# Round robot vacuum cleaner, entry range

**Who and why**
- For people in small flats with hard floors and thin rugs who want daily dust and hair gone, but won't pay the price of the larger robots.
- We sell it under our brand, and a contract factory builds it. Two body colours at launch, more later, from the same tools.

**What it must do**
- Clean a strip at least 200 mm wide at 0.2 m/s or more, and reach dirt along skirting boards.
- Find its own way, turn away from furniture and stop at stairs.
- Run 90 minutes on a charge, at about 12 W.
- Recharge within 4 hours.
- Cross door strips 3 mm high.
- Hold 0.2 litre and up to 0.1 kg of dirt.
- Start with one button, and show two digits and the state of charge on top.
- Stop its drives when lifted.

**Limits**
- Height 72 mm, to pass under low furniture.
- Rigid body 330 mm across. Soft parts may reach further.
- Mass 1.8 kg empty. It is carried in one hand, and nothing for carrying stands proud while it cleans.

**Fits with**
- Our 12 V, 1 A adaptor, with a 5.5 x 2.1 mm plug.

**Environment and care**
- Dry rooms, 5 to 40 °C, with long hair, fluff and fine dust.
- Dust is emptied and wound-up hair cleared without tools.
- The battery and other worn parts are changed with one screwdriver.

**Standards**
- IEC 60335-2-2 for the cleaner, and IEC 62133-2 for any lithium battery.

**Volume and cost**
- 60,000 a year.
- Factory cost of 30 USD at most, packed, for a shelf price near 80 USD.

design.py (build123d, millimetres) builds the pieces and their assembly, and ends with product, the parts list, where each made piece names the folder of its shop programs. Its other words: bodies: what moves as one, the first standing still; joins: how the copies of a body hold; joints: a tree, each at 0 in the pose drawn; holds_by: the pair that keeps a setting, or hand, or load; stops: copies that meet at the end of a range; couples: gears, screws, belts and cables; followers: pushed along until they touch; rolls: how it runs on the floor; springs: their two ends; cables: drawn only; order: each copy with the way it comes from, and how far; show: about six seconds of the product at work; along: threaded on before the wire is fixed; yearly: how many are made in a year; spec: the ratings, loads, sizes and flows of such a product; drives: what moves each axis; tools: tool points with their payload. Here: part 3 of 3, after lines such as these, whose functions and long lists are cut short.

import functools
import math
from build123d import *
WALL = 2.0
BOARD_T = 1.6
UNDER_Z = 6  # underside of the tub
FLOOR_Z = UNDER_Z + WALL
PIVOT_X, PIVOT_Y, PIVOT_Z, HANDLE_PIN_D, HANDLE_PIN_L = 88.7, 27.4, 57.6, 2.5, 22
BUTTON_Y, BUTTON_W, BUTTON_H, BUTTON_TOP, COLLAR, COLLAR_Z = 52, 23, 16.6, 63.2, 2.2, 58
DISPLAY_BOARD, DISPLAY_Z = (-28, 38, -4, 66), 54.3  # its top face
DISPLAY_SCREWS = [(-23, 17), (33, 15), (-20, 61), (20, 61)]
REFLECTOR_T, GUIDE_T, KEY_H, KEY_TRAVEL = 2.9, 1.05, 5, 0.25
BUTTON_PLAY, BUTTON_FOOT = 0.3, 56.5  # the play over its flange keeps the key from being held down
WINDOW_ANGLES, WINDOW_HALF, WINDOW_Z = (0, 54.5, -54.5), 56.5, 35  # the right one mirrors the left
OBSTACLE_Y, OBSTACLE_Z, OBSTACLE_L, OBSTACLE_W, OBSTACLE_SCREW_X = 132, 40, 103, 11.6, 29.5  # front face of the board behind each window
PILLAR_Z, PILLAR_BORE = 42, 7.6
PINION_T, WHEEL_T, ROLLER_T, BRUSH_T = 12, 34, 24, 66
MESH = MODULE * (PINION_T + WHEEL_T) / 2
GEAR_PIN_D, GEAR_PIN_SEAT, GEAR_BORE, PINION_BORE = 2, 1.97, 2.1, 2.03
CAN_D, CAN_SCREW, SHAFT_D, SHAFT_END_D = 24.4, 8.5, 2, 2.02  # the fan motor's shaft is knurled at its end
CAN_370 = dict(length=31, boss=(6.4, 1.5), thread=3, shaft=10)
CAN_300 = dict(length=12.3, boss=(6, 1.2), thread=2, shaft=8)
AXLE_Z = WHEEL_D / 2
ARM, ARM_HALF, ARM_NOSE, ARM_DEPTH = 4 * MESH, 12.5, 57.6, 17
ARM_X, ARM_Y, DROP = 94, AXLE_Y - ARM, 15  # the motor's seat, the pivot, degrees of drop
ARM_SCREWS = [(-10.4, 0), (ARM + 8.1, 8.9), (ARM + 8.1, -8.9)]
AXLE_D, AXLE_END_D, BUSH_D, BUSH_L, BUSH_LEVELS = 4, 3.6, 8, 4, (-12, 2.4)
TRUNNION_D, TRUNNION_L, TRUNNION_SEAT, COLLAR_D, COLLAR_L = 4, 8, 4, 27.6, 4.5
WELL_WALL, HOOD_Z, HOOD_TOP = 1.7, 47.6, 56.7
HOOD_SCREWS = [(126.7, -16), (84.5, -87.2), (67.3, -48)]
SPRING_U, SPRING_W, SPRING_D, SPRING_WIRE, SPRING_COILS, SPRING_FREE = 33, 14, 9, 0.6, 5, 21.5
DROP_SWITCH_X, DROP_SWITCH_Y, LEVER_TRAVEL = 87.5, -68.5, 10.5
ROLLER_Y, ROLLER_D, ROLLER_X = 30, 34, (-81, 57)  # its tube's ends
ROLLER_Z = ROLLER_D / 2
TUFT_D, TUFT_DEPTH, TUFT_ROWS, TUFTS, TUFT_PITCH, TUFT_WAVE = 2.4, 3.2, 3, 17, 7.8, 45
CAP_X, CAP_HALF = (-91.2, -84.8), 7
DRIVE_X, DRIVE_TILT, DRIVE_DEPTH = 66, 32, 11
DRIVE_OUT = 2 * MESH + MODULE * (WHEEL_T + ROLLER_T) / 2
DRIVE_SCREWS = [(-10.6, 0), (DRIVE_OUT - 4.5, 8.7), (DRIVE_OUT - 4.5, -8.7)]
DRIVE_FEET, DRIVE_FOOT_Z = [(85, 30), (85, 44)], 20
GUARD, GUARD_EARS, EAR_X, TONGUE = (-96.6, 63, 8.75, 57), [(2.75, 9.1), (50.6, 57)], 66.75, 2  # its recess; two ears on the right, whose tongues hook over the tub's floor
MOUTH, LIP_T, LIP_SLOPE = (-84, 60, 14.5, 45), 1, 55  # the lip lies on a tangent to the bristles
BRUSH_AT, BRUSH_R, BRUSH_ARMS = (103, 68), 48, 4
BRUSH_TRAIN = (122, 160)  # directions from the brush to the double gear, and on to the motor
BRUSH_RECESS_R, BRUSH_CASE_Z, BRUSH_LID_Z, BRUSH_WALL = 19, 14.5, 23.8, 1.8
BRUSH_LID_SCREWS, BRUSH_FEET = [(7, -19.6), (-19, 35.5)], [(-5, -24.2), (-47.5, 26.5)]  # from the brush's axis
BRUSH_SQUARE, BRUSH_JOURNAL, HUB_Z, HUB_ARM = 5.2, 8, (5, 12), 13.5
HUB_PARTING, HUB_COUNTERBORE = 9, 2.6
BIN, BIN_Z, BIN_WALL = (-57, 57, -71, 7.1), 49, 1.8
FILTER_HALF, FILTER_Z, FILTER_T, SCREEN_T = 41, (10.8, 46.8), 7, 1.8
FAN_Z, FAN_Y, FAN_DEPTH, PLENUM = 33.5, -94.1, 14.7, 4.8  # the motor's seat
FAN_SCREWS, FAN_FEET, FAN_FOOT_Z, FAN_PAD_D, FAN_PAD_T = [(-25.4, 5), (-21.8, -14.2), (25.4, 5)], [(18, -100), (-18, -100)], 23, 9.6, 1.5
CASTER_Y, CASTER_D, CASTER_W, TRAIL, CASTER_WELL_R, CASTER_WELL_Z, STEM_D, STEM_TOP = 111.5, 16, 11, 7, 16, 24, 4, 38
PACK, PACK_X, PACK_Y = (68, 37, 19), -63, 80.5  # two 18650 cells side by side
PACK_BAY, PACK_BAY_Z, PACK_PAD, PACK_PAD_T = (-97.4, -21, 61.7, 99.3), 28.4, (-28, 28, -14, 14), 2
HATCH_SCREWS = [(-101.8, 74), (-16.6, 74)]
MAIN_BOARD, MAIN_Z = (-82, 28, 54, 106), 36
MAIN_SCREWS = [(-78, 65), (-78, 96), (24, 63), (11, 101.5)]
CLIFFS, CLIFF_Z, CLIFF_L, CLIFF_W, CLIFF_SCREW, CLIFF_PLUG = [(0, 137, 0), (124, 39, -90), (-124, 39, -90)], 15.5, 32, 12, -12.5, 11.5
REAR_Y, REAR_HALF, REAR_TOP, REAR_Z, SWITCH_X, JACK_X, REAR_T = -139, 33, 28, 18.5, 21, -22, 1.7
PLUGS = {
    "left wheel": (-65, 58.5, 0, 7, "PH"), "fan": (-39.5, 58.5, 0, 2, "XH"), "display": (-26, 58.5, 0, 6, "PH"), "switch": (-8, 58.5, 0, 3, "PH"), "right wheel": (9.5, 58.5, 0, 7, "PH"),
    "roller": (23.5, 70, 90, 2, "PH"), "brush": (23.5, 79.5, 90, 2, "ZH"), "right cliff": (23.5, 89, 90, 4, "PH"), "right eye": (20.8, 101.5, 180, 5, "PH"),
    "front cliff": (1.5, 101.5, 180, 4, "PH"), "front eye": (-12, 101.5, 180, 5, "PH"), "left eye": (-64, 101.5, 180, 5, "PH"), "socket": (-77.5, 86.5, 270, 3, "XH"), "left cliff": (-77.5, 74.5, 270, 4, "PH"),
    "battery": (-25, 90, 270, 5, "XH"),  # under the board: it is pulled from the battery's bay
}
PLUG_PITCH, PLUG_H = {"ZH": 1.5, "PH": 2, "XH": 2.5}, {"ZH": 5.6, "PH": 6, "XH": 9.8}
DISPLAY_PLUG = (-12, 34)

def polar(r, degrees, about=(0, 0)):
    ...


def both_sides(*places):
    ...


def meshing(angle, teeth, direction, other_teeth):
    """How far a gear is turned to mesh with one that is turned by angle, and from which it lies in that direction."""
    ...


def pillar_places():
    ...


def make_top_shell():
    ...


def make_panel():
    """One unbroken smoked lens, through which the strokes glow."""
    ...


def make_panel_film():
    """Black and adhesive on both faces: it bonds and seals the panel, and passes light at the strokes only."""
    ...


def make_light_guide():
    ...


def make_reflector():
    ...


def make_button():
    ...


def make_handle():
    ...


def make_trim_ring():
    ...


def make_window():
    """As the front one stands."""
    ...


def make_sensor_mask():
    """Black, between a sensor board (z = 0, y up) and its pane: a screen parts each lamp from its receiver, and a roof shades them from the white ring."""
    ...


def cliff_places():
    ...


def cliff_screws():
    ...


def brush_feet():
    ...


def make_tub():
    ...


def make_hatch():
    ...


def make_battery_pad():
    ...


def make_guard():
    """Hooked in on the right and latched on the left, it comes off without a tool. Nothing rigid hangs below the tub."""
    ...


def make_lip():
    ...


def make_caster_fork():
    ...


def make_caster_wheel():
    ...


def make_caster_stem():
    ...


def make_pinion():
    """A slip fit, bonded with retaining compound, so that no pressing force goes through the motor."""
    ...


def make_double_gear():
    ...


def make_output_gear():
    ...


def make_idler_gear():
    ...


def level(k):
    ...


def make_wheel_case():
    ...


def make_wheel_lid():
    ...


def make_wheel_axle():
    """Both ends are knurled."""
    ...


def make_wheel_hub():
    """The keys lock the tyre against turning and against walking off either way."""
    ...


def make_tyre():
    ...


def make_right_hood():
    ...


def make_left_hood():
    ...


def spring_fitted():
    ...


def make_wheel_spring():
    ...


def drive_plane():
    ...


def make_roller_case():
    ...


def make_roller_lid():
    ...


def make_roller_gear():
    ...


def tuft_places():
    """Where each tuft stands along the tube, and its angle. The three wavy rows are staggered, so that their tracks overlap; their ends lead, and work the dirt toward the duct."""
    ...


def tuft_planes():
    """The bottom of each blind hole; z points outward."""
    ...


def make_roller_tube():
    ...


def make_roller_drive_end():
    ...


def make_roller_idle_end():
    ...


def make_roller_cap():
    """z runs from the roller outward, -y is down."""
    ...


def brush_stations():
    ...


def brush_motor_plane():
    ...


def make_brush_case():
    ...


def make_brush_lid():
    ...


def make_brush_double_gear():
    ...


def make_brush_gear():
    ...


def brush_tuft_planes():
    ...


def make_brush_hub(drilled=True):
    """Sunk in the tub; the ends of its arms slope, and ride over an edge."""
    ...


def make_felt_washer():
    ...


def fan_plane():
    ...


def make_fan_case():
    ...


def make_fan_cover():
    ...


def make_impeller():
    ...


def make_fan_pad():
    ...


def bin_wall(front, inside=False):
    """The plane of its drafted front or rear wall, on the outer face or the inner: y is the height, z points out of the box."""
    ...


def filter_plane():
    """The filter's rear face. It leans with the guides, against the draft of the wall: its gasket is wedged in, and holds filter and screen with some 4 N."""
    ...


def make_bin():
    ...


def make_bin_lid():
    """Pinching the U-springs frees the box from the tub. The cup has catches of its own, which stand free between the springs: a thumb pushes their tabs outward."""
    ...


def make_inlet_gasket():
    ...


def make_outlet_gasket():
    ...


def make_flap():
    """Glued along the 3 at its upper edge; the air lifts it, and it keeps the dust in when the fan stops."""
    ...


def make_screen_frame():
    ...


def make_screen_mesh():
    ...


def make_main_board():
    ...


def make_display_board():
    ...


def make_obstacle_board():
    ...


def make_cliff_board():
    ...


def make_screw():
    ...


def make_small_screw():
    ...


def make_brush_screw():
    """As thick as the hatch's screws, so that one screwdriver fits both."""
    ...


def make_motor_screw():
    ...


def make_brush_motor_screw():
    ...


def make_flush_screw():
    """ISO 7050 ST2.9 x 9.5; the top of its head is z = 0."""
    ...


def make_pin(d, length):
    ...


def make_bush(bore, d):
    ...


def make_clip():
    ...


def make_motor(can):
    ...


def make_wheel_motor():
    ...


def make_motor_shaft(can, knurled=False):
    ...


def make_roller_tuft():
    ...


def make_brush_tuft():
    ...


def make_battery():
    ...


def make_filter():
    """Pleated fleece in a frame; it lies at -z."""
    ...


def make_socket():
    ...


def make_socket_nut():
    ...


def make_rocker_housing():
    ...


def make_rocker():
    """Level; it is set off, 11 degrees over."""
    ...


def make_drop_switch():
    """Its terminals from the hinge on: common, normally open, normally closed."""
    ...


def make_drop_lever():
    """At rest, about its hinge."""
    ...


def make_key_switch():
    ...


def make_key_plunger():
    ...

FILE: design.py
# ================================================================ Where things sit
SIDES = {"right": 1, "left": -1}
OVER = Rot(180, 0, 0)
AXIS = (0, 0)


def spots(places, z, frame=Pos(), turn=Pos()):
    return [frame * Pos(x, y, z) * turn for x, y in places]


def module(side):
    return Plane((side * ARM_X, ARM_Y, AXLE_Z), x_dir=(0, 1, 0), z_dir=(-side, 0, 0)).location


def train(angle, pairs):
    """Turns of the gears in a row, from the motor's pinion to the output; pairs, from the output back: teeth of each and of the one before it."""
    angles = [angle]
    for teeth, before in pairs:
        angles.append(meshing(angles[-1], teeth, 180, before) % 360)
    return angles[::-1]


MODULES = [module(side) for side in SIDES.values()]
DRIVE, FAN, BRUSH = drive_plane().location, fan_plane().location, Pos(*BRUSH_AT)
BRUSH_MOTOR = BRUSH * brush_motor_plane().location * Rot(0, 0, 90)
ROLLER = Plane((ROLLER_X[0], ROLLER_Y, ROLLER_Z), x_dir=(0, 1, 0), z_dir=(1, 0, 0)).location
ROLLER_IDLE = Plane((ROLLER_X[0], ROLLER_Y, ROLLER_Z), x_dir=(0, -1, 0), z_dir=(-1, 0, 0)).location
ROLLER_CAP = ROLLER_IDLE * Pos(0, 0, ROLLER_X[0] - CAP_X[1])
CASTER_AXLE = Plane((0, CASTER_Y - TRAIL, CASTER_D / 2), z_dir=(1, 0, 0)).location
SWITCH, SOCKET = (Plane((x, REAR_Y, REAR_Z), x_dir=(1, 0, 0), z_dir=(0, -1, 0)).location for x in (SWITCH_X, JACK_X))
DROP_SWITCHES = [Plane((side * DROP_SWITCH_X - 2.9, DROP_SWITCH_Y, HOOD_Z - 1.5), x_dir=(0, -1, 0), z_dir=(1, 0, 0)).location for side in SIDES.values()]
EYES = [Rot(0, 0, angle) * Plane((0, OBSTACLE_Y, OBSTACLE_Z), x_dir=(1, 0, 0), z_dir=(0, -1, 0)).location for angle in WINDOW_ANGLES]
FILTER = filter_plane().location
LIP_SEAT = Plane((0, MOUTH[2], UNDER_Z), x_dir=(-1, 0, 0), z_dir=(0, *polar(1, 90 - LIP_SLOPE))).location
WHEEL_TURNS = train(0, [(WHEEL_T, PINION_T)] * 4)
ROLLER_TURNS = train(180 - DRIVE_TILT, [(ROLLER_T, WHEEL_T), (WHEEL_T, PINION_T), (WHEEL_T, PINION_T)])
BRUSH_TURN = meshing(0, BRUSH_T, BRUSH_TRAIN[0], PINION_T)
PINION_Z = WALL + 0.1
BRUSH_PINION = BRUSH * Pos(*brush_stations()[1], BRUSH_LID_Z - 0.4) * Rot(0, 0, meshing(BRUSH_TURN, BRUSH_T, BRUSH_TRAIN[1], PINION_T)) * OVER


def stage(frame, turns, k):
    return frame * Pos((k + 1) * MESH, 0, level(k)) * Rot(0, 0, turns[k + 1])


SCREWS = {
    "right hood": spots(HOOD_SCREWS, AXLE_Z + WALL),
    "left hood": spots([(-x, y) for x, y in HOOD_SCREWS], AXLE_Z + WALL),
    "roller drive": spots(DRIVE_FEET, DRIVE_FOOT_Z + WALL),
    "brush drive": spots(brush_feet(), BRUSH_LID_Z),
    "fan": spots(FAN_FEET, FAN_FOOT_Z + WALL),
    "top": spots(pillar_places(), PILLAR_Z - WALL, turn=OVER),
}
SMALL_SCREWS = {
    "roller case": spots(DRIVE_SCREWS, DRIVE_DEPTH + WALL, DRIVE),
    "brush case": spots(BRUSH_LID_SCREWS, BRUSH_LID_Z + BRUSH_WALL, BRUSH),
    "fan": spots(FAN_SCREWS, FAN_DEPTH + 1.8, FAN),
    "main board": spots(MAIN_SCREWS, MAIN_Z + BOARD_T),
    "display": spots(DISPLAY_SCREWS, DISPLAY_Z - BOARD_T, turn=OVER),
    "cliff": spots(cliff_screws(), CLIFF_Z + BOARD_T),
    **{f"eye {k}": spots(both_sides((OBSTACLE_SCREW_X, 0)), BOARD_T, at) for k, at in enumerate(EYES, 1)},
}
FLUSH_SCREWS = {
    "hatch": spots(HATCH_SCREWS, UNDER_Z, turn=OVER),
    **{f"{name} case": spots(ARM_SCREWS, ARM_DEPTH + WALL, module(side)) for name, side in SIDES.items()},
}

if __name__ == "__main__":
    screw, small_screw, flush_screw, motor_screw, brush_motor_screw = make_screw(), make_small_screw(), make_flush_screw(), make_motor_screw(), make_brush_motor_screw()
    window, obstacle_board, cliff_board, pinion, gear, fan_pad = make_window(), make_obstacle_board(), make_cliff_board(), make_pinion(), make_double_gear(), make_fan_pad()
    wheel_case, wheel_lid, axle, output_gear, hub, tyre, spring = make_wheel_case(), make_wheel_lid(), make_wheel_axle(), make_output_gear(), make_wheel_hub(), make_tyre(), make_wheel_spring()
    wheel_motor, motor, shaft, drop_switch, drop_lever = make_wheel_motor(), make_motor(CAN_370), make_motor_shaft(CAN_370), make_drop_switch(), make_drop_lever()
    wheel_pin, roller_pin, brush_pin, trunnion, handle_pin = make_pin(GEAR_PIN_D, 18), make_pin(GEAR_PIN_D, 12), make_pin(GEAR_PIN_D, 10), make_pin(TRUNNION_D, TRUNNION_L), make_pin(HANDLE_PIN_D, HANDLE_PIN_L)
    bush, roller_tuft, brush_tuft, sensor_mask, outlet_gasket = make_bush(AXLE_D, BUSH_D), make_roller_tuft(), make_brush_tuft(), make_sensor_mask(), make_outlet_gasket()
    across, middle = Rot(0, 0, 90), brush_stations()[0]
    assembly = Compound(children=[
        Pos() * make_tub(),  # Tub-1
        Pos() * make_trim_ring(),  # Trim ring-1
        Pos() * make_top_shell(),  # Top shell-1
        Pos() * make_panel(),  # Panel-1
        Pos() * make_panel_film(),  # Panel film-1
        Pos() * make_light_guide(),  # Light guide-1
        Pos() * make_reflector(),  # Reflector-1
        Pos() * make_button(),  # Button-1
        Pos() * make_handle(),  # Handle-1
        *[Pos(side * PIVOT_X - HANDLE_PIN_L / 2, PIVOT_Y, PIVOT_Z) * Rot(0, 90, 0) * handle_pin for side in SIDES.values()],  # Handle pin
        *[Rot(0, 0, angle) * window for angle in WINDOW_ANGLES],  # Window
        Pos(0, 0, MAIN_Z) * make_main_board(),  # Main board-1
        Pos(0, 0, DISPLAY_Z - BOARD_T) * make_display_board(),  # Display board-1
        Pos(0, BUTTON_Y, DISPLAY_Z) * make_key_switch(),  # Key switch-1
        Pos(0, BUTTON_Y, DISPLAY_Z) * make_key_plunger(),  # Key plunger-1
        *[at * sensor_mask for at in EYES],  # Sensor mask
        *[at * obstacle_board for at in EYES],  # Obstacle board
        *[at * Pos(0, 0, CLIFF_Z) * cliff_board for at in cliff_places()],  # Cliff board
        SWITCH * make_rocker_housing(),  # Power switch-1
        SWITCH * Pos(0, 0, 0.75) * Rot(0, -11, 0) * make_rocker(),  # Rocker-1
        SOCKET * make_socket(),  # Charge socket-1
        SOCKET * Pos(0, 0, -REAR_T - 4.07) * make_socket_nut(),  # Socket nut-1
        Pos(PACK_X, PACK_Y, FLOOR_Z) * make_battery(),  # Battery-1
        Pos(PACK_X, PACK_Y, PACK_BAY_Z - PACK_PAD_T) * make_battery_pad(),  # Battery pad-1
        Pos() * make_hatch(),  # Battery hatch-1
        Pos(0, CASTER_Y) * make_caster_fork(),  # Caster fork-1
        Pos(0, CASTER_Y) * make_caster_stem(),  # Caster stem-1
        Pos(0, CASTER_Y, STEM_TOP + 0.2) * make_clip(),  # Caster clip-1
        CASTER_AXLE * make_caster_wheel(),  # Caster wheel-1
        CASTER_AXLE * Pos(0, 0, -8) * make_pin(GEAR_PIN_D, 16),  # Caster axle-1
        *[at * wheel_case for at in MODULES],  # Wheel case
        *[at * wheel_lid for at in MODULES],  # Wheel lid
        *[at * across * wheel_motor for at in MODULES],  # Wheel motor
        *[at * shaft for at in MODULES],  # Wheel motor shaft
        *[at * Pos((k + 1) * MESH, 0, 1) * wheel_pin for at in MODULES for k in range(3)],  # Wheel gear pin
        *[at * Pos(0, 0, ARM_DEPTH + WALL - TRUNNION_SEAT) * trunnion for at in MODULES],  # Trunnion
        *[at * Pos(ARM, 0, z) * bush for at in MODULES for z in BUSH_LEVELS],  # Axle bush
        *[at * Pos(ARM, 0) * axle for at in MODULES],  # Wheel axle

        *[stage(at, WHEEL_TURNS, 3) * output_gear for at in MODULES],  # Output gear
        *[at * Pos(ARM, 0) * hub for at in MODULES],  # Wheel hub
        *[at * Pos(ARM, 0) * tyre for at in MODULES],  # Tyre
        *[Pos(side * (ARM_X - SPRING_W), ARM_Y + SPRING_U, HOOD_Z - spring_fitted()) * spring for side in SIDES.values()],  # Wheel spring
        Pos() * make_right_hood(),  # Right hood-1
        Pos() * make_left_hood(),  # Left hood-1
        *[at * drop_switch for at in DROP_SWITCHES],  # Drop switch
        *[at * Pos(-5.4, 5.3) * drop_lever for at in DROP_SWITCHES],  # Drop lever
        *[at * pinion for at in [m * Pos(0, 0, PINION_Z) * Rot(0, 0, WHEEL_TURNS[0]) for m in MODULES] + [DRIVE * Pos(0, 0, PINION_Z) * Rot(0, 0, ROLLER_TURNS[0]), BRUSH_PINION]],  # Pinion
        *[at * gear for at in [stage(m, WHEEL_TURNS, k) for m in MODULES for k in (0, 2)] + [stage(DRIVE, ROLLER_TURNS, 0)]],  # Acetal double gear
        *[stage(at, WHEEL_TURNS, 1) * gear for at in MODULES],  # Nylon double gear
        DRIVE * make_roller_case(),  # Roller case-1
        DRIVE * make_roller_lid(),  # Roller lid-1
        DRIVE * across * motor,  # Roller motor-1
        DRIVE * shaft,  # Roller motor shaft-1
        *[DRIVE * Pos(k * MESH, 0, 1) * roller_pin for k in (1, 2)],  # Roller gear pin
        stage(DRIVE, ROLLER_TURNS, 1) * make_idler_gear(),  # Idler gear-1
        DRIVE * Pos(DRIVE_OUT, 0) * Rot(0, 0, ROLLER_TURNS[3]) * make_roller_gear(),  # Roller gear-1
        ROLLER * make_roller_tube(),  # Roller tube-1
        *[ROLLER * at * roller_tuft for at in tuft_planes()],  # Roller tuft
        ROLLER * Pos(0, 0, ROLLER_X[1] - ROLLER_X[0]) * make_roller_drive_end(),  # Roller drive end-1
        ROLLER_IDLE * make_roller_idle_end(),  # Roller idle end-1
        ROLLER_IDLE * Pos(0, 0, -1.5) * make_pin(3, 10),  # Roller pin-1
        ROLLER_CAP * make_roller_cap(),  # Roller cap-1
        ROLLER_CAP * make_bush(3, 6),  # Roller bush-1
        Pos() * make_guard(),  # Roller guard-1
        LIP_SEAT * make_lip(),  # Lip-1
        BRUSH * make_brush_case(),  # Brush case-1
        BRUSH * make_brush_lid(),  # Brush lid-1
        BRUSH_MOTOR * make_motor(CAN_300),  # Brush motor-1
        BRUSH_MOTOR * make_motor_shaft(CAN_300),  # Brush motor shaft-1
        *[at * brush_motor_screw for at in spots(both_sides((CAN_SCREW, 0)), BRUSH_WALL, BRUSH_MOTOR)],  # Brush motor screw
        *[at * brush_pin for at in spots([AXIS, middle], BRUSH_CASE_Z + 1, BRUSH)],  # Brush gear pin
        BRUSH * Pos(*middle, BRUSH_LID_Z - 0.8) * Rot(0, 0, BRUSH_TURN) * OVER * make_brush_double_gear(),  # Brush double gear-1
        BRUSH * make_brush_gear(),  # Brush gear-1
        BRUSH * Pos(0, 0, HUB_Z[1]) * make_felt_washer(),  # Felt washer-1
        BRUSH * make_brush_hub(),  # Brush hub-1
        *[BRUSH * at * brush_tuft for at in brush_tuft_planes()],  # Brush tuft
        BRUSH * Pos(0, 0, HUB_Z[0] + HUB_COUNTERBORE) * OVER * make_brush_screw(),  # Brush screw-1
        FAN * make_fan_case(),  # Fan case-1
        FAN * make_fan_cover(),  # Fan cover-1
        FAN * across * motor,  # Fan motor-1
        FAN * make_motor_shaft(CAN_370, knurled=True),  # Fan motor shaft-1
        FAN * make_impeller(),  # Impeller-1
        *[at * fan_pad for at in spots(FAN_FEET, FAN_FOOT_Z - FAN_PAD_T)],  # Fan pad
        *[at * outlet_gasket for at in (FAN * Pos(0, -FAN_Z, FAN_DEPTH + 1.8 + PLENUM), FILTER)],  # Outlet gasket
        Pos() * make_bin(),  # Dust box-1
        Pos() * make_bin_lid(),  # Dust box lid-1
        bin_wall(True).location * make_inlet_gasket(),  # Inlet gasket-1
        bin_wall(True, True).location * make_flap(),  # Flap-1
        FILTER * make_filter(),  # Filter-1
        FILTER * Pos(0, 0, -FILTER_T - 0.2) * make_screen_mesh(),  # Screen mesh-1
        FILTER * Pos(0, 0, -FILTER_T - SCREEN_T) * make_screen_frame(),  # Screen frame-1
        *[at * motor_screw for frame in (*MODULES, DRIVE, FAN) for at in spots([(0, CAN_SCREW), (0, -CAN_SCREW)], WALL, frame)],  # Motor screw
        *[at * screw for group in SCREWS.values() for at in group],  # Screw
        *[at * small_screw for group in SMALL_SCREWS.values() for at in group],  # Small screw
        *[at * flush_screw for group in FLUSH_SCREWS.values() for at in group],  # Flush screw
    ])


# ================================================================ The product
def copies(name, count, first=1):
    return [f"{name}-{k}" for k in range(first, first + count)]


def fasteners(name, groups, key):
    before = list(groups)[: list(groups).index(key)]
    return copies(name, len(groups[key]), 1 + sum(len(groups[other]) for other in before))


def screws(key):
    return fasteners("Screw", SCREWS, key)


def small_screws(key):
    return fasteners("Small screw", SMALL_SCREWS, key)


def flush_screws(key):
    return fasteners("Flush screw", FLUSH_SCREWS, key)


def listed(vector):
    return [round(value, 3) for value in vector]


def point(frame, x=0, y=0, z=0):
    return listed((frame * Pos(x, y, z)).position)


def heading(frame, x=0, y=0, z=1):
    return [round(value, 6) for value in (frame * Pos(x, y, z)).position - frame.position]


def made(folder, material, finish, **more):
    return {"folder": folder, "material": material, "finish": finish, **more}


def unit(name, material, finish, grams, **more):
    return {"bought": name, "material": material, "finish": finish, "grams": grams, **more}


def tapped(can):
    pitch = {2: 0.4, 3: 0.5}[can["thread"]]
    return [{"male": False, "d": can["thread"], "pitch": pitch, "from": [x, 0, 0], "to": [x, 0, -3.5]} for x in (-CAN_SCREW, CAN_SCREW)]


def put(names, way=None, travel=30, **more):
    return {"put": [names] if isinstance(names, str) else names, **({"from": way, "travel": travel} if way else {}), **more}


def group(name, *steps):
    return {"group": name, "steps": list(steps)}


def hinge(name, on, at, axis, **more):
    return {"name": name, "type": "hinge", "on": on, "moves": name, "at": at, "axis": axis, **more}


def mesh(follows, drive, teeth, driving_teeth, *between):
    return {"follows": follows, "drive": drive, "ratio": -driving_teeth / teeth, "between": list(between)}


UP, DOWN, FORWARD, BACK, RIGHT, LEFT = [0, 0, 1], [0, 0, -1], [0, 1, 0], [0, -1, 0], [1, 0, 0], [-1, 0, 0]


def wheel_module(name, n):
    """Bodies, joins, joints and steps of the n-th wheel module."""
    side, at = SIDES[name], MODULES[n - 1]
    inward, outward = [-side, 0, 0], [side, 0, 0]
    case, lid, motor, shaft, pinion, axle, output, hub, tyre, trunnion, switch, lever, spring = (f"{piece}-{n}" for piece in (
        "Wheel case", "Wheel lid", "Wheel motor", "Wheel motor shaft", "Pinion", "Wheel axle", "Output gear", "Wheel hub", "Tyre", "Trunnion", "Drop switch", "Drop lever", "Wheel spring"))
    hood, pins, bushes, motor_screws = f"{name.title()} hood-1", copies("Wheel gear pin", 3, 3 * n - 2), copies("Axle bush", 2, 2 * n - 1), copies("Motor screw", 2, 2 * n - 1)
    gears = [pinion, f"Acetal double gear-{2 * n - 1}", f"Nylon double gear-{n}", f"Acetal double gear-{2 * n}", output]
    arm, axes = f"{name} suspension", [f"{name} rotor", f"{name} first gear", f"{name} second gear", f"{name} third gear", f"{name} wheel"]
    seat = [side * (ARM_X - SPRING_W), ARM_Y + SPRING_U]
    return {
        "bodies": {arm: [case, lid, motor, trunnion, *pins, *bushes, *motor_screws, *flush_screws(f"{name} case")], axes[0]: [shaft, pinion],
                   **{axes[k]: [gears[k]] for k in (1, 2, 3)}, axes[4]: [axle, output, hub, tyre], f"{name} lever": [lever]},
        "joins": [*([piece, case, "press"] for piece in pins + bushes),  # the well's wall shuts the pins in
                  [trunnion, lid, "press"], [output, axle, "press"], [hub, axle, "press"], [pinion, shaft, "glue"], [switch, hood, "snap"],
                  [tyre, hub, "press"]],  # the tyre is stretched on over the rim's keys, and stays stretched by 2%
        "joints": [hinge(arm, "frame", point(at), LEFT, range=[0, DROP], lifted=True), *(hinge(axis, arm, point(at, k * MESH), LEFT) for k, axis in enumerate(axes)),
                   hinge(f"{name} lever", "frame", point(DROP_SWITCHES[n - 1], -5.4, 5.3, 2.9), LEFT, range=[0, LEVER_TRAVEL])],
        "stops": [{"joint": arm, "at": 0, "between": [lid, hood]}, {"joint": arm, "at": DROP, "between": [lid, "Tub-1"]}],
        "couples": [mesh(axes[k], axes[k + 1], PINION_T, WHEEL_T, gears[k], gears[k + 1]) for k in (3, 2, 1, 0)],
        "followers": [{"joint": f"{name} lever", "between": [lever, case], "toward": -1}],
        "springs": [{"copy": spring, "from": ["frame", [*seat, HOOD_Z]], "to": [arm, [*seat, HOOD_Z - spring_fitted()]]}],
        "drives": [{"joint": axes[4], "by": [motor, shaft], "rated": 0.08, "peak": 0.27, "speed": 540}],
        "order": [
            group(f"{name} module", put(case), put(bushes[0], outward, 10), put(bushes[1], inward, 20), put([motor, shaft], outward, 20), put(motor_screws, inward, 25), put(pinion, inward, 20),
                  put(pins, inward, 20), put(axle, inward, 45), *(put(gear, inward, 20) for gear in gears[1:]), put(lid, inward, 15), put(flush_screws(f"{name} case"), inward, 10),
                  put(trunnion, inward, 10), put(hub, outward, 25), put(tyre, outward, 20)),
            put(f"@{name} module", UP, 60), put(spring, UP, 20),
            group(f"{name} hood", put(hood), put([switch, lever], DOWN, 30)), put(f"@{name} hood", UP, 40), put(screws(f"{name} hood"), UP, 40)],
    }


WHEELS = [wheel_module(name, n) for n, name in enumerate(SIDES, 1)]


def of_wheels(key):
    return [entry for wheel in WHEELS for entry in wheel[key]]


ROLLER_TUFTS, BRUSH_TUFTS = copies("Roller tuft", TUFT_ROWS * TUFTS), copies("Brush tuft", BRUSH_ARMS)
ROLLER_ROWS = [[(name, angle) for name, (_, angle) in zip(ROLLER_TUFTS, tuft_places()) if angle == row] for row in sorted({angle for _, angle in tuft_places()})]
WHEEL_MOTOR, ROLLER_MOTOR, FAN_MOTOR = "brushed DC motor 370, 7.4 V, 6200 rpm, 1.3 A stalled, with Hall encoder", "brushed DC motor 370, 7.4 V, 7000 rpm, 3 W", "brushed DC motor 370, 7.4 V, 15000 rpm, 5 W"
BRUSH_MOTOR_NAME, MICROSWITCH = "small brushed DC motor 300, 6 V, 5000 rpm", "lever microswitch 12.8 x 5.8, 1 A, solder pins"
ROCKER, KEY = "rocker switch KCD11, snap-in 13.5 x 8.5, 1-pole, 3 A", "tactile switch 6 x 6 x 5, surface mount, 5 N"
BLACK, WHITE, GREY, BRONZE = "black plastic", "white plastic", "dark grey plastic", "sintered bronze SINT-A50, oil-soaked"


def plug(name, pin=None):
    """Top of a plug on the main board: its middle, or the place of one pin."""
    x, y, angle, pins, series = PLUGS[name]
    return (*polar(0 if pin is None else (pin - (pins + 1) / 2) * PLUG_PITCH[series], angle, (x, y)), MAIN_Z + BOARD_T + PLUG_H[series])


def lead(d, finish, start, rise, corners, end, way, run_in, body="frame"):
    """Leaves its plug upright, passes the corners with round bends, and runs straight in to its end."""
    points = [Vector(start), Vector(*start[:2], rise), *map(Vector, corners), Vector(end) - Vector(way) * run_in, Vector(end)]
    through = [["frame", listed(start), UP if rise > start[2] else DOWN]]
    for a, b, c in zip(points, points[1:], points[2:]):
        before, after = (b - a).normalized(), (c - b).normalized()
        reach = max(2, BEND * d * math.tan(math.radians(before.get_angle(after) / 2)))
        for at, along in ((b - before * reach, before), (b + after * reach, after)):
            if (at - Vector(through[-1][1])).dot(along) > 0.6 and (at - points[-1]).length > 0.6:
                through.append(["frame", listed(at), listed(along)])
    return {"d": d, "finish": finish, "through": [*through, [body, listed(end), listed(way)]]}


def pair(name, corners, ends, way, run_in, tails=((), ()), pins=(1, 2)):
    """A red and a black wire, one over the other, from a plug to two terminals."""
    rise, d = plug(name)[2] + WIRE_RISE, THIN_WIRE_D if PLUGS[name][4] == "ZH" else WIRE_D
    return [lead(d, finish, plug(name, pin), rise + lift, [*((x, y, z + lift) for x, y, z in corners), *tail], end, way, run_in)
            for pin, finish, lift, tail, end in zip(pins, ("red plastic", BLACK), (WIRE_D, 0), tails, ends)]


def mirrored(side, *points):
    return [(side * x, y, z) for x, y, z in points]


def sensor_lead(name, corners, frame, x=0):
    return lead(LOOM_D, "grey plastic", plug(name), LOOM_Z, corners, point(frame, x, 0, BOARD_T + PLUG_H["PH"]), heading(frame, z=-1), 7)


def wheel_leads(name, n, motor_corners, switch_corners):
    """One plug: five cores to the motor and its encoder, and two wires to the drop switch's common and normally closed terminals."""
    side = SIDES[name]
    socket, terminals = point(module(side), 12, 0, -CAN_370["length"] - 3.7), [point(DROP_SWITCHES[n - 1], x, -5, 2.9) for x in (5.08, -5.08)]
    return [lead(LOOM_D, "grey plastic", plug(f"{name} wheel", 3), LOOM_Z, motor_corners + mirrored(side, (108, 37, 43), (125.5, 23, 42), (125.5, -16, 38)), socket, BACK, 12, f"{name} suspension"),
            *pair(f"{name} wheel", switch_corners + mirrored(side, (68, -6, 47), (69, -24, 53)), terminals, DOWN, 4.5, [mirrored(side, (92, -58, 55.6)), mirrored(side, (80, -50, 55.6))], (6, 7))]


def pack_lead(finish, k):
    """One of the pack's five wires, in a loop long enough to lay the pack beside its bay."""
    x, y = PLUGS["battery"][:2]
    low, turn, high = 11.4 - 1.25 * k, PACK_BAY[2] + 3.6 - 1.25 * k, 22 + 1.25 * k
    return lead(WIRE_D, finish, (x, y + k * PLUG_PITCH["XH"], MAIN_Z - PLUG_H["XH"]), low, [(x, turn, low), (x, turn, high)], (PACK_X + PACK[0] / 2, PACK_Y - 4, high), LEFT, x - PACK_X - PACK[0] / 2)


def terminals(frame, can):
    return [point(frame, x, 0, -can["length"] - 2.4) for x in (8.05, -8.05)]


WIRE_D, THIN_WIRE_D, LOOM_D = 1.2, 1.0, 2.1  # AWG 24 wire; AWG 26, the thickest that a JST ZH contact takes; four to six cores of AWG 28
WIRE_RISE, LOOM_Z, BEND = 4.2, 50.6, 3.3  # how high they rise over a plug and over the floor; radius of a bend, in diameters
WIRE_Z = plug("switch")[2] + WIRE_RISE
CLIFF_BOARDS = [at * Pos(0, 0, CLIFF_Z) for at in cliff_places()]
# the display's lead is 250 long and lies in a loop over the main board: it is plugged in with the top laid beside the tub
DISPLAY_LOOP = [(-34, 70, LOOM_Z), (-70, 70, 48.5), (-70, 94, 48.5), (15, 94, 48.5), (15, 72, 48.5), (-16, 72, 48.5), (-16, 50, 47), (-28, 34, 39.7)]
CABLES = [
    *(pack_lead(finish, k) for finish, k in (("red plastic", 2), ("red plastic", 1), (WHITE, 0), (BLACK, -1), (BLACK, -2))),
    *pair("switch", [(-5, 46, WIRE_Z), (22, 22, 40), (63, 15, 39), (63, -80, 36)], [point(SWITCH, x, 0, -16.4) for x in (0, 5)], BACK, 14, pins=(1, 3)),
    *pair("socket", [(-86, 84, 50), (-88, 60, 42), (-63, 26, 39), (-63, -80, 36)], [point(SOCKET, x, 0, -13) for x in (2, -2)], BACK, 16, pins=(1, 3)),
    *pair("fan", [(-42, 46, 51), (-50, 24, 44), (-63, 12, 43), (-63, -78, 42), (-20, -134, 38)], terminals(FAN * Rot(0, 0, 90), CAN_370), FORWARD, 7),
    *pair("roller", [], terminals(DRIVE * Rot(0, 0, 90), CAN_370), BACK, 6, [[(31, 75, 49), (33, 80, 38)], [(33, 75, WIRE_Z)]]),
    *pair("brush", [(44, 85, 44.5), (60, 89, WIRE_Z)], terminals(BRUSH_MOTOR, CAN_300), DOWN, 7),
    *wheel_leads("right", 1, [(10, 46, LOOM_Z), (32, 39, LOOM_Z), (56, 37, 44)], [(19, 48, 45.5), (36, 27, 45), (66, 16, 47)]),
    *wheel_leads("left", 2, [(-70, 46, LOOM_Z), (-88, 37, 46)], [(-59, 46, WIRE_Z), (-67, 20, 47)]),
    lead(LOOM_D, "grey plastic", plug("display"), LOOM_Z, DISPLAY_LOOP, (*DISPLAY_PLUG, DISPLAY_Z - BOARD_T - PLUG_H["PH"]), UP, 7),
    sensor_lead("front eye", [(-3, 108.5, LOOM_Z)], EYES[0]),
    sensor_lead("left eye", [(-78, 98, LOOM_Z), (-90, 82, 45)], EYES[1]),
    sensor_lead("right eye", [(58, 102, LOOM_Z), (88, 84, 49.5)], EYES[2]),
    sensor_lead("front cliff", [(8, 110, LOOM_Z), (11.5, 122, 30.1)], CLIFF_BOARDS[0], CLIFF_PLUG),
    sensor_lead("right cliff", [(36, 90, LOOM_Z), (54, 79, 49.5), (82, 74, 48), (92, 56, 40), (110, 46, 31)], CLIFF_BOARDS[1], CLIFF_PLUG),
    sensor_lead("left cliff", [(-82, 62, LOOM_Z), (-108, 46, 33)], CLIFF_BOARDS[2], CLIFF_PLUG),
]

product = {
    "name": "Robot vacuum cleaner FD-RSW (C)",
    "yearly": 60000,
    "pieces": {
        "Tub": made("tub", "ABS", BLACK),
        "Trim ring": made("trim_ring", "ABS", WHITE),
        "Top shell": made("top_shell", "ABS", "#8fcb4d plastic"),
        "Panel": made("panel", "PC", "#26262b clear"),
        "Panel film": made("panel_film", "PET", "#120a12 plastic"),
        "Light guide": made("light_guide", "PC", "#f0142a plastic"),
        "Reflector": made("reflector", "ABS", WHITE),
        "Button": made("button", "ABS", WHITE),
        "Handle": made("handle", "PC", WHITE),
        "Window": made("window", "PC", "#26262b clear"),
        "Sensor mask": made("sensor_mask", "ABS", BLACK),
        "Main board": made("main_board", "FR4", "green"),
        "Display board": made("display_board", "FR4", "green"),
        "Obstacle board": made("obstacle_board", "FR4", "green"),
        "Cliff board": made("cliff_board", "FR4", "green"),
        "Battery pad": made("battery_pad", "foam", "black foam"),
        "Battery hatch": made("battery_hatch", "ABS", BLACK),
        "Caster fork": made("caster_fork", "acetal (POM)", BLACK),
        "Caster stem": made("caster_stem", "cold-heading steel C10C", "zinc steel"),
        "Caster wheel": made("caster_wheel", "PA6", WHITE),
        "Wheel case": made("wheel_case", "ABS", GREY),
        "Wheel lid": made("wheel_lid", "ABS", GREY),
        "Wheel axle": made("wheel_axle", "cold-heading steel C10C", "zinc steel"),
        "Output gear": made("output_gear", "PA6-GF30", "#e6dfc8 plastic"),
        "Wheel hub": made("wheel_hub", "ABS", GREY),
        "Tyre": made("tyre", "TPE", "black rubber"),
        "Wheel spring": made("wheel_spring", "stainless steel 304", "stainless steel"),
        "Right hood": made("right_hood", "ABS", BLACK),
        "Left hood": made("left_hood", "ABS", BLACK),
        "Pinion": made("pinion", "brass C360", "brass"),
        "Acetal double gear": made("acetal_double_gear", "acetal (POM)", WHITE),
        "Nylon double gear": made("nylon_double_gear", "PA6", "#e6dfc8 plastic"),
        "Roller case": made("roller_case", "PA6", GREY),
        "Roller lid": made("roller_lid", "PA6", GREY),
        "Idler gear": made("idler_gear", "PA6", "#e6dfc8 plastic"),
        "Roller gear": made("roller_gear", "acetal (POM)", WHITE),
        "Roller tube": made("roller_tube", "ABS", GREY),
        "Roller drive end": made("roller_drive_end", "ABS", GREY),
        "Roller idle end": made("roller_idle_end", "ABS", GREY),
        "Roller cap": made("roller_cap", "ABS", GREY),
        "Roller guard": made("roller_guard", "ABS", BLACK),
        "Lip": made("lip", "rubber EPDM", "black rubber"),
        "Brush case": made("brush_case", "PA6", GREY),
        "Brush lid": made("brush_lid", "ABS", GREY),
        "Brush double gear": made("brush_double_gear", "PA6", "#e6dfc8 plastic"),
        "Brush gear": made("brush_gear", "acetal (POM)", WHITE),
        "Felt washer": made("felt_washer", "felt", "grey felt"),
        "Brush hub": made("brush_hub", "PA6", BLACK),
        "Fan case": made("fan_case", "ABS", GREY),
        "Fan cover": made("fan_cover", "ABS", GREY),
        "Impeller": made("impeller", "PA6", WHITE),
        "Fan pad": made("fan_pad", "rubber EPDM", "black rubber"),
        "Outlet gasket": made("outlet_gasket", "foam", "black foam"),
        "Dust box": made("dust_box", "PC", "clear"),
        "Dust box lid": made("dust_box_lid", "ABS", BLACK),
        "Inlet gasket": made("inlet_gasket", "foam", "black foam"),
        "Flap": made("flap", "PET", "clear", flexible=True),
        "Screen mesh": made("screen_mesh", "fabric", "white fabric"),
        "Screen frame": made("screen_frame", "ABS", GREY),
        "Filter": unit("pleated fleece filter 82 x 36 x 7", "polyester fleece", "white fabric", 3),
        "Roller tuft": unit("nylon 612 bristle, 0.15 filament, tuft 2.4 x 13.2 with wire anchor", "nylon", WHITE, 0.04),
        "Brush tuft": unit("nylon 612 bristle, 0.2 filament, tuft 2.4 x 42 with wire anchor", "nylon", "#e9e4ee plastic", 0.15),
        "Battery": unit("lithium-ion pack 2S1P 18650, 7.4 V 3.0 Ah, with protection board and thermistor", "lithium-ion cells in shrink sleeve", "blue plastic", 98),
        "Wheel motor": unit(WHEEL_MOTOR, "steel", "zinc steel", 53, threads=tapped(CAN_370)),
        "Wheel motor shaft": unit(WHEEL_MOTOR, "steel", "steel", 0.3),
        "Roller motor": unit(ROLLER_MOTOR, "steel", "zinc steel", 50, threads=tapped(CAN_370)),
        "Roller motor shaft": unit(ROLLER_MOTOR, "steel", "steel", 0.3),
        "Fan motor": unit(FAN_MOTOR, "steel", "zinc steel", 50, threads=tapped(CAN_370)),
        "Fan motor shaft": unit(FAN_MOTOR, "steel", "steel", 0.3),
        "Brush motor": unit(BRUSH_MOTOR_NAME, "steel", "zinc steel", 21.6, threads=tapped(CAN_300)),
        "Brush motor shaft": unit(BRUSH_MOTOR_NAME, "steel", "steel", 0.24),
        "Drop switch": unit(MICROSWITCH, "pbt", BLACK, 0.52),
        "Drop lever": unit(MICROSWITCH, "stainless steel 301", "stainless steel", 0.1),
        "Power switch": unit(ROCKER, "pa66", BLACK, 1.4),
        "Rocker": unit(ROCKER, "pa66", BLACK, 0.5),
        "Key switch": unit(KEY, "pa6", BLACK, 0.25),
        "Key plunger": unit(KEY, "pom", "grey plastic", 0.03),
        "Axle bush": unit("sintered bronze bush 4 x 8 x 4", BRONZE, "bronze", 1),
        "Roller bush": unit("sintered bronze bush 3 x 6 x 4", BRONZE, "bronze", 0.56),
        "Charge socket": {"bought": "JACK 5.5x2.1"},
        "Socket nut": {"bought": "ISO4035 M8x1"},
        "Caster clip": {"bought": "DIN6799 3.2"},
        "Handle pin": {"bought": "ISO2338 2.5x22"},
        "Caster axle": unit("axle pin 2 x 16, knurled at one end", "steel", "steel", 0.4),
        "Wheel gear pin": {"bought": "ISO2338 2x18"},
        "Roller gear pin": {"bought": "ISO2338 2x12"},
        "Brush gear pin": {"bought": "ISO2338 2x10"},
        "Trunnion": unit("half-length grooved pin ISO 8745 4 x 8", "steel", "steel", 0.8),
        "Roller pin": {"bought": "ISO2338 3x10"},
        "Motor screw": {"bought": "ISO7045 M3x5"},  # both kinds of motor screw have a locking patch of polyamide, DIN 267-28
        "Brush motor screw": {"bought": "ISO7045 M2x4"},
        "Screw": {"bought": "TAPPING 2.9x9.5"},
        "Small screw": {"bought": "TAPPING 2.2x6.5"},
        "Brush screw": {"bought": "TAPPING 2.9x6.5"},
        "Flush screw": unit("countersunk tapping screw ISO 7050 ST2.9 x 9.5", "steel", "blackened steel", 0.4, threads=[{"male": True, "d": 2.9, "pitch": -1.1, "from": [0, 0, -1.5], "to": [0, 0, -9.5]}]),
    },
    "bodies": {
        "frame": ["Tub-1"],
        **{name: members for wheel in WHEELS for name, members in wheel["bodies"].items()},
        "handle": ["Handle-1"],
        "button": ["Button-1"],
        "key": ["Key plunger-1"],
        "power": ["Rocker-1"],
        "caster": ["Caster fork-1", "Caster stem-1", "Caster clip-1", "Caster axle-1"],
        "caster wheel": ["Caster wheel-1"],
        "roller": ["Roller gear-1", "Roller tube-1", "Roller drive end-1", "Roller idle end-1", "Roller pin-1", *ROLLER_TUFTS],
        "idler": ["Idler gear-1"],
        "roller first gear": ["Acetal double gear-5"],
        "roller rotor": ["Roller motor shaft-1", "Pinion-3"],
        "side brush": ["Brush gear-1", "Brush hub-1", "Felt washer-1", *BRUSH_TUFTS, "Brush screw-1"],
        "brush first gear": ["Brush double gear-1"],
        "brush rotor": ["Brush motor shaft-1", "Pinion-4"],
        "fan": ["Fan motor shaft-1", "Impeller-1"],
    },
    "joins": [
        *of_wheels("joins"),
        ["Panel-1", "Panel film-1", "glue"], ["Panel film-1", "Top shell-1", "glue"], ["Key switch-1", "Display board-1", "solder"], ["Power switch-1", "Tub-1", "snap"], ["Battery pad-1", "Tub-1", "glue"],
        ["Caster stem-1", "Caster fork-1", "press"], ["Caster axle-1", "Caster fork-1", "press"], ["Caster clip-1", "Caster stem-1", "snap"],
        *([pin, "Roller case-1", "press"] for pin in copies("Roller gear pin", 2)), ["Pinion-3", "Roller motor shaft-1", "glue"],
        ["Roller drive end-1", "Roller tube-1", "glue"], ["Roller idle end-1", "Roller tube-1", "glue"], ["Roller pin-1", "Roller idle end-1", "press"], ["Roller bush-1", "Roller cap-1", "press"],
        *([tuft, core, "press"] for tufts, core in ((ROLLER_TUFTS, "Roller tube-1"), (BRUSH_TUFTS, "Brush hub-1")) for tuft in tufts),  # each is driven in with a wire anchor that bites the hole's wall
        ["Lip-1", "Roller guard-1", "glue"], ["Roller guard-1", "Tub-1", "snap"],
        *([pin, "Brush lid-1", "press"] for pin in copies("Brush gear pin", 2)), ["Pinion-4", "Brush motor shaft-1", "glue"],
        ["Impeller-1", "Fan motor shaft-1", "press"], ["Outlet gasket-1", "Fan cover-1", "glue"], ["Outlet gasket-2", "Filter-1", "glue"],
        ["Inlet gasket-1", "Dust box-1", "glue"], ["Flap-1", "Dust box-1", "glue"], ["Screen mesh-1", "Screen frame-1", "glue"], ["Dust box lid-1", "Dust box-1", "snap"], ["Dust box lid-1", "Tub-1", "snap"],
    ],
    "joints": [
        *of_wheels("joints"),
        hinge("handle", "frame", [0, PIVOT_Y, PIVOT_Z], RIGHT, range=[0, 90], holds_by="hand"),
        {"name": "button", "type": "slide", "on": "frame", "moves": "button", "at": [0, BUTTON_Y, BUTTON_TOP], "axis": DOWN, "range": [-BUTTON_PLAY, KEY_TRAVEL], "holds_by": ["Key plunger-1", "Key switch-1"]},
        {"name": "key", "type": "slide", "on": "frame", "moves": "key", "at": [0, BUTTON_Y, DISPLAY_Z + KEY_H], "axis": DOWN, "range": [0, KEY_TRAVEL]},
        hinge("power", "frame", point(SWITCH, z=0.75), heading(SWITCH, 0, 1, 0), range=[0, 22]),
        hinge("caster", "frame", [0, CASTER_Y, CASTER_WELL_Z], UP),
        hinge("caster wheel", "caster", point(CASTER_AXLE), LEFT),
        *(hinge(name, "frame", point(DRIVE, u), LEFT) for name, u in (("roller", DRIVE_OUT), ("idler", 2 * MESH), ("roller first gear", MESH), ("roller rotor", 0))),
        *(hinge(name, "frame", point(BRUSH, *at, BRUSH_CASE_Z), UP) for name, at in zip(("side brush", "brush first gear", "brush rotor"), (AXIS, *brush_stations()))),
        hinge("fan", "frame", point(FAN), FORWARD),
    ],
    "stops": [*of_wheels("stops"), *({"joint": "handle", "at": at, "between": ["Handle-1", "Top shell-1"]} for at in (0, 90)), {"joint": "button", "at": -BUTTON_PLAY, "between": ["Button-1", "Top shell-1"]}],
    "couples": [
        *of_wheels("couples"),
        mesh("idler", "roller", WHEEL_T, ROLLER_T, "Idler gear-1", "Roller gear-1"),
        mesh("roller first gear", "idler", PINION_T, WHEEL_T, "Acetal double gear-5", "Idler gear-1"),
        mesh("roller rotor", "roller first gear", PINION_T, WHEEL_T, "Pinion-3", "Acetal double gear-5"),
        mesh("brush first gear", "side brush", PINION_T, BRUSH_T, "Brush double gear-1", "Brush gear-1"),
        mesh("brush rotor", "brush first gear", PINION_T, BRUSH_T, "Pinion-4", "Brush double gear-1"),
    ],
    "followers": [*of_wheels("followers"), {"joint": "key", "between": ["Key plunger-1", "Button-1"], "toward": -1}],
    "springs": of_wheels("springs"),
    "rolls": {"along": FORWARD, "wheels": [["right wheel", "Tyre-1"], ["left wheel", "Tyre-2"], ["caster wheel", "Caster wheel-1"]]},
    "drives": [
        *of_wheels("drives"),
        {"joint": "roller", "by": ["Roller motor-1", "Roller motor shaft-1"], "rated": 0.02, "peak": 0.06, "speed": 6600},
        {"joint": "side brush", "by": ["Brush motor-1", "Brush motor shaft-1"], "rated": 0.015, "peak": 0.07, "speed": 840},
        {"joint": "fan", "by": ["Fan motor-1", "Fan motor shaft-1"], "rated": 0.003, "peak": 0.012, "speed": 72000},
    ],
    "tools": [{"on": "Dust box-1", "at": [0, (BIN[2] + BIN[3]) / 2, FLOOR_Z + 10], "payload_kg": 0.1}],
    # Rails
    #   pack: two protected cells, 7.4 V (6 to 8.4), 1.7 A running and 5.9 A with every motor stalled; two 3 A contacts and wires for each pole, then a 5 A fuse (battery lead)
    #   charge: 12 V 1 A from the socket (socket lead), through a fuse, a suppressor and a diode, to a BQ24103A step-down charger, which works up to 16 V:
    #     precharge, 1 A, then 8.4 V, ended once the current has tapered off, at the latest by its own timer, which a capacitor sets to 3.5 hours, and by the pack's thermistor, with no help from the controller
    #   motors: the pack through an IRF7404, 6.7 A. The rocker switch carries only its gate's current (switch lead), and stops every drive
    #   3.3 V, 0.15 A: AMS1117, from the motor rail, for the controller, encoders, sensors and display
    # Loads and inputs
    #   wheel motors: the two bridges of a DRV8833, 0.28 A running, limited to 1 A each; their Hall encoders: interrupt inputs (wheel leads, five cores).
    #     Each bridge's current goes to an analogue input: it nearly doubles when the wheels slip against something that no beam has met
    #   fan 0.55 A (2.2 stalled), roller 0.35 A (1.2), side brush 0.1 A (0.4): an AO3400A and a flywheel diode each, the brush's pulsed down to 6 V (fan, roller and brush leads).
    #     Each has a shunt on an analogue input, by which a jam stops it within a second, and a resettable fuse that opens if the controller doesn't act
    #   drop switches: closed while the wheels bear, on inputs with pull-ups; either one opens at 12 of the 15 degrees of drop, and stops the drives (wheel leads, two wires)
    #   twelve obstacle and three cliff reflex pairs with daylight filters: nine analogue inputs. Three AO3400A pulse their lamps, and the reading with the lamps off is taken away,
    #     so a cliff sensor that sunlight blinds reads as a drop (eye leads, five cores; cliff leads, four)
    #   digits, bars and start key: two shift registers on SPI, and an input (display lead, six cores)
    "cables": CABLES,
    "order": [
        put("Tub-1"),
        put(["Power switch-1", "Rocker-1"], BACK, 30), put("Charge socket-1", BACK, 30), put("Socket nut-1", path=[[0, 12.5, 0], [0, 0, 50]]),
        group("caster", put("Caster fork-1"), put("Caster stem-1", DOWN, 25), put("Caster wheel-1", DOWN, 20), put("Caster axle-1", RIGHT, 25)),
        put("@caster", DOWN, 40), put("Caster clip-1", path=[[0, 8, 0], [0, 0, 30]]),
        put(copies("Cliff board", 3), UP, 50), put(small_screws("cliff"), UP, 50),
        *of_wheels("order"),
        group("brush drive", put("Brush lid-1"), put(["Brush motor-1", "Brush motor shaft-1"], UP, 15), put(copies("Brush motor screw", 2), DOWN, 15), put("Pinion-4", DOWN, 15), put(copies("Brush gear pin", 2), DOWN, 15),
              *(put(piece, DOWN, 20) for piece in ("Brush double gear-1", "Brush gear-1", "Brush case-1")), put(small_screws("brush case"), UP, 20)),
        put("@brush drive", UP, 60), put(screws("brush drive"), UP, 45),
        group("roller drive", put("Roller case-1"), put(["Roller motor-1", "Roller motor shaft-1"], LEFT, 15), put(copies("Motor screw", 2, 5), RIGHT, 20), put("Pinion-3", RIGHT, 15),
              put(copies("Roller gear pin", 2), RIGHT, 15), *(put(gear, RIGHT, 15) for gear in ("Acetal double gear-5", "Idler gear-1", "Roller gear-1", "Roller lid-1")), put(small_screws("roller case"), RIGHT, 10)),
        put("@roller drive", UP, 60), put(screws("roller drive"), UP, 45),
        group("fan", put("Fan case-1"), put(["Fan motor-1", "Fan motor shaft-1"], BACK, 15), put(copies("Motor screw", 2, 7), FORWARD, 20), put("Impeller-1", FORWARD, 20), put("Fan cover-1", FORWARD, 10),
              put(small_screws("fan"), FORWARD, 15), put("Outlet gasket-1", FORWARD, 10)),
        put(copies("Fan pad", 2), UP, 40), put("@fan", UP, 60), put(screws("fan"), UP, 40),
        *(step for k, at in enumerate(EYES, 1) for step in (
            group(f"eye {k}", put(f"Window-{k}"), put(f"Sensor mask-{k}", heading(at), 20), put(f"Obstacle board-{k}", heading(at), 15), put(small_screws(f"eye {k}"), heading(at), 15)), put(f"@eye {k}", UP, 30))),
        put("Main board-1", UP, 30), put(small_screws("main board"), UP, 30), put("Trim ring-1", UP, 20),
        group("display", put("Display board-1"), put(["Key switch-1", "Key plunger-1"], UP, 10)),
        group("top", put("Top shell-1"), put("Panel film-1", UP, 15), put("Panel-1", UP, 15), put("Handle-1", UP, 20), *(put(f"Handle pin-{k}", path=[[side * HANDLE_PIN_L, 0, 0], [0, 0, -25]]) for k, side in enumerate(SIDES.values(), 1)),
              *(put(piece, DOWN, 25) for piece in ("Button-1", "Light guide-1", "Reflector-1", "@display")), put(small_screws("display"), DOWN, 20)),
        put("@top", UP, 30), put(screws("top"), DOWN, 55),
        put("Battery pad-1", DOWN, 35), put("Battery-1", DOWN, 35), put("Battery hatch-1", DOWN, 15), put(flush_screws("hatch"), DOWN, 20),
        group("roller cap", put("Roller cap-1"), put("Roller bush-1", RIGHT, 10)),
        group("roller", put("Roller tube-1"), *(put([name for name, _ in row], heading(ROLLER, *polar(1, row[0][1]), 0), 15) for row in ROLLER_ROWS),
              put("Roller drive end-1", RIGHT, 15), put("Roller idle end-1", LEFT, 15), put("Roller pin-1", LEFT, 15), put("@roller cap", LEFT, 10)),
        put("@roller", turn={"at": [DRIVE_X + 0.8, ROLLER_Y, ROLLER_Z], "axis": BACK, "angle": 8}, path=[[-6.8, 0, -0.95], [0, 0, -40]]),
        group("guard", put("Roller guard-1"), put("Lip-1", heading(LIP_SEAT), 10)),
        put("@guard", turn={"at": [EAR_X, ROLLER_Y, UNDER_Z + 1], "axis": BACK, "angle": 8}, path=[[-2.4, 0, -0.34], [0, 0, -30]]),
        group("screen", put("Screen frame-1"), put("Screen mesh-1", BACK, 10)),
        group("filter", put("Filter-1"), put("Outlet gasket-2", BACK, 10)),
        group("dust box", put("Dust box-1"), put("Flap-1", path=[[0, -5, 0], [0, 0, -45]]), put("Inlet gasket-1", FORWARD, 10),
              *(put(piece, heading(FILTER, 0, -1, 0), 45) for piece in ("@screen", "@filter")), put("Dust box lid-1", DOWN, 30)),
        put("@dust box", DOWN, 55),
        group("side brush", put("Brush hub-1"), *(put(name, heading(at), 15) for name, at in zip(BRUSH_TUFTS, brush_tuft_planes()))),
        put("Felt washer-1", DOWN, 15), put("@side brush", DOWN, 15), put("Brush screw-1", DOWN, 15),
    ],
    "show": [
        {"move": {"power": 22, "button": KEY_TRAVEL}, "seconds": 0.3},
        {"move": {"button": 0}, "light": True, "seconds": 0.2},
        {"move": {"roll": 400, "side brush": 1800, "roller": 3600, "fan": 7200}, "seconds": 2.5, "steady": True},
        {"move": {"roll": 250, "caster": 180, "side brush": 2880, "roller": 5760, "fan": 11520}, "seconds": 1.5},
        {"move": {"handle": 90}, "seconds": 0.8},
        {"move": {"handle": 0}, "seconds": 0.7},
    ],
    "spec": {"grams": 1550, "size": [None, None, 65], "volts": 7.4, "watts": 12.7, "run_hours": 1.5,
             "flows": [{"of": "air", "bar": 0.005, "in": [0, MOUTH[3] - 3, FLOOR_Z], "out": [-43.5, -90, FLOOR_Z + 1], "bore": 3}]},
}
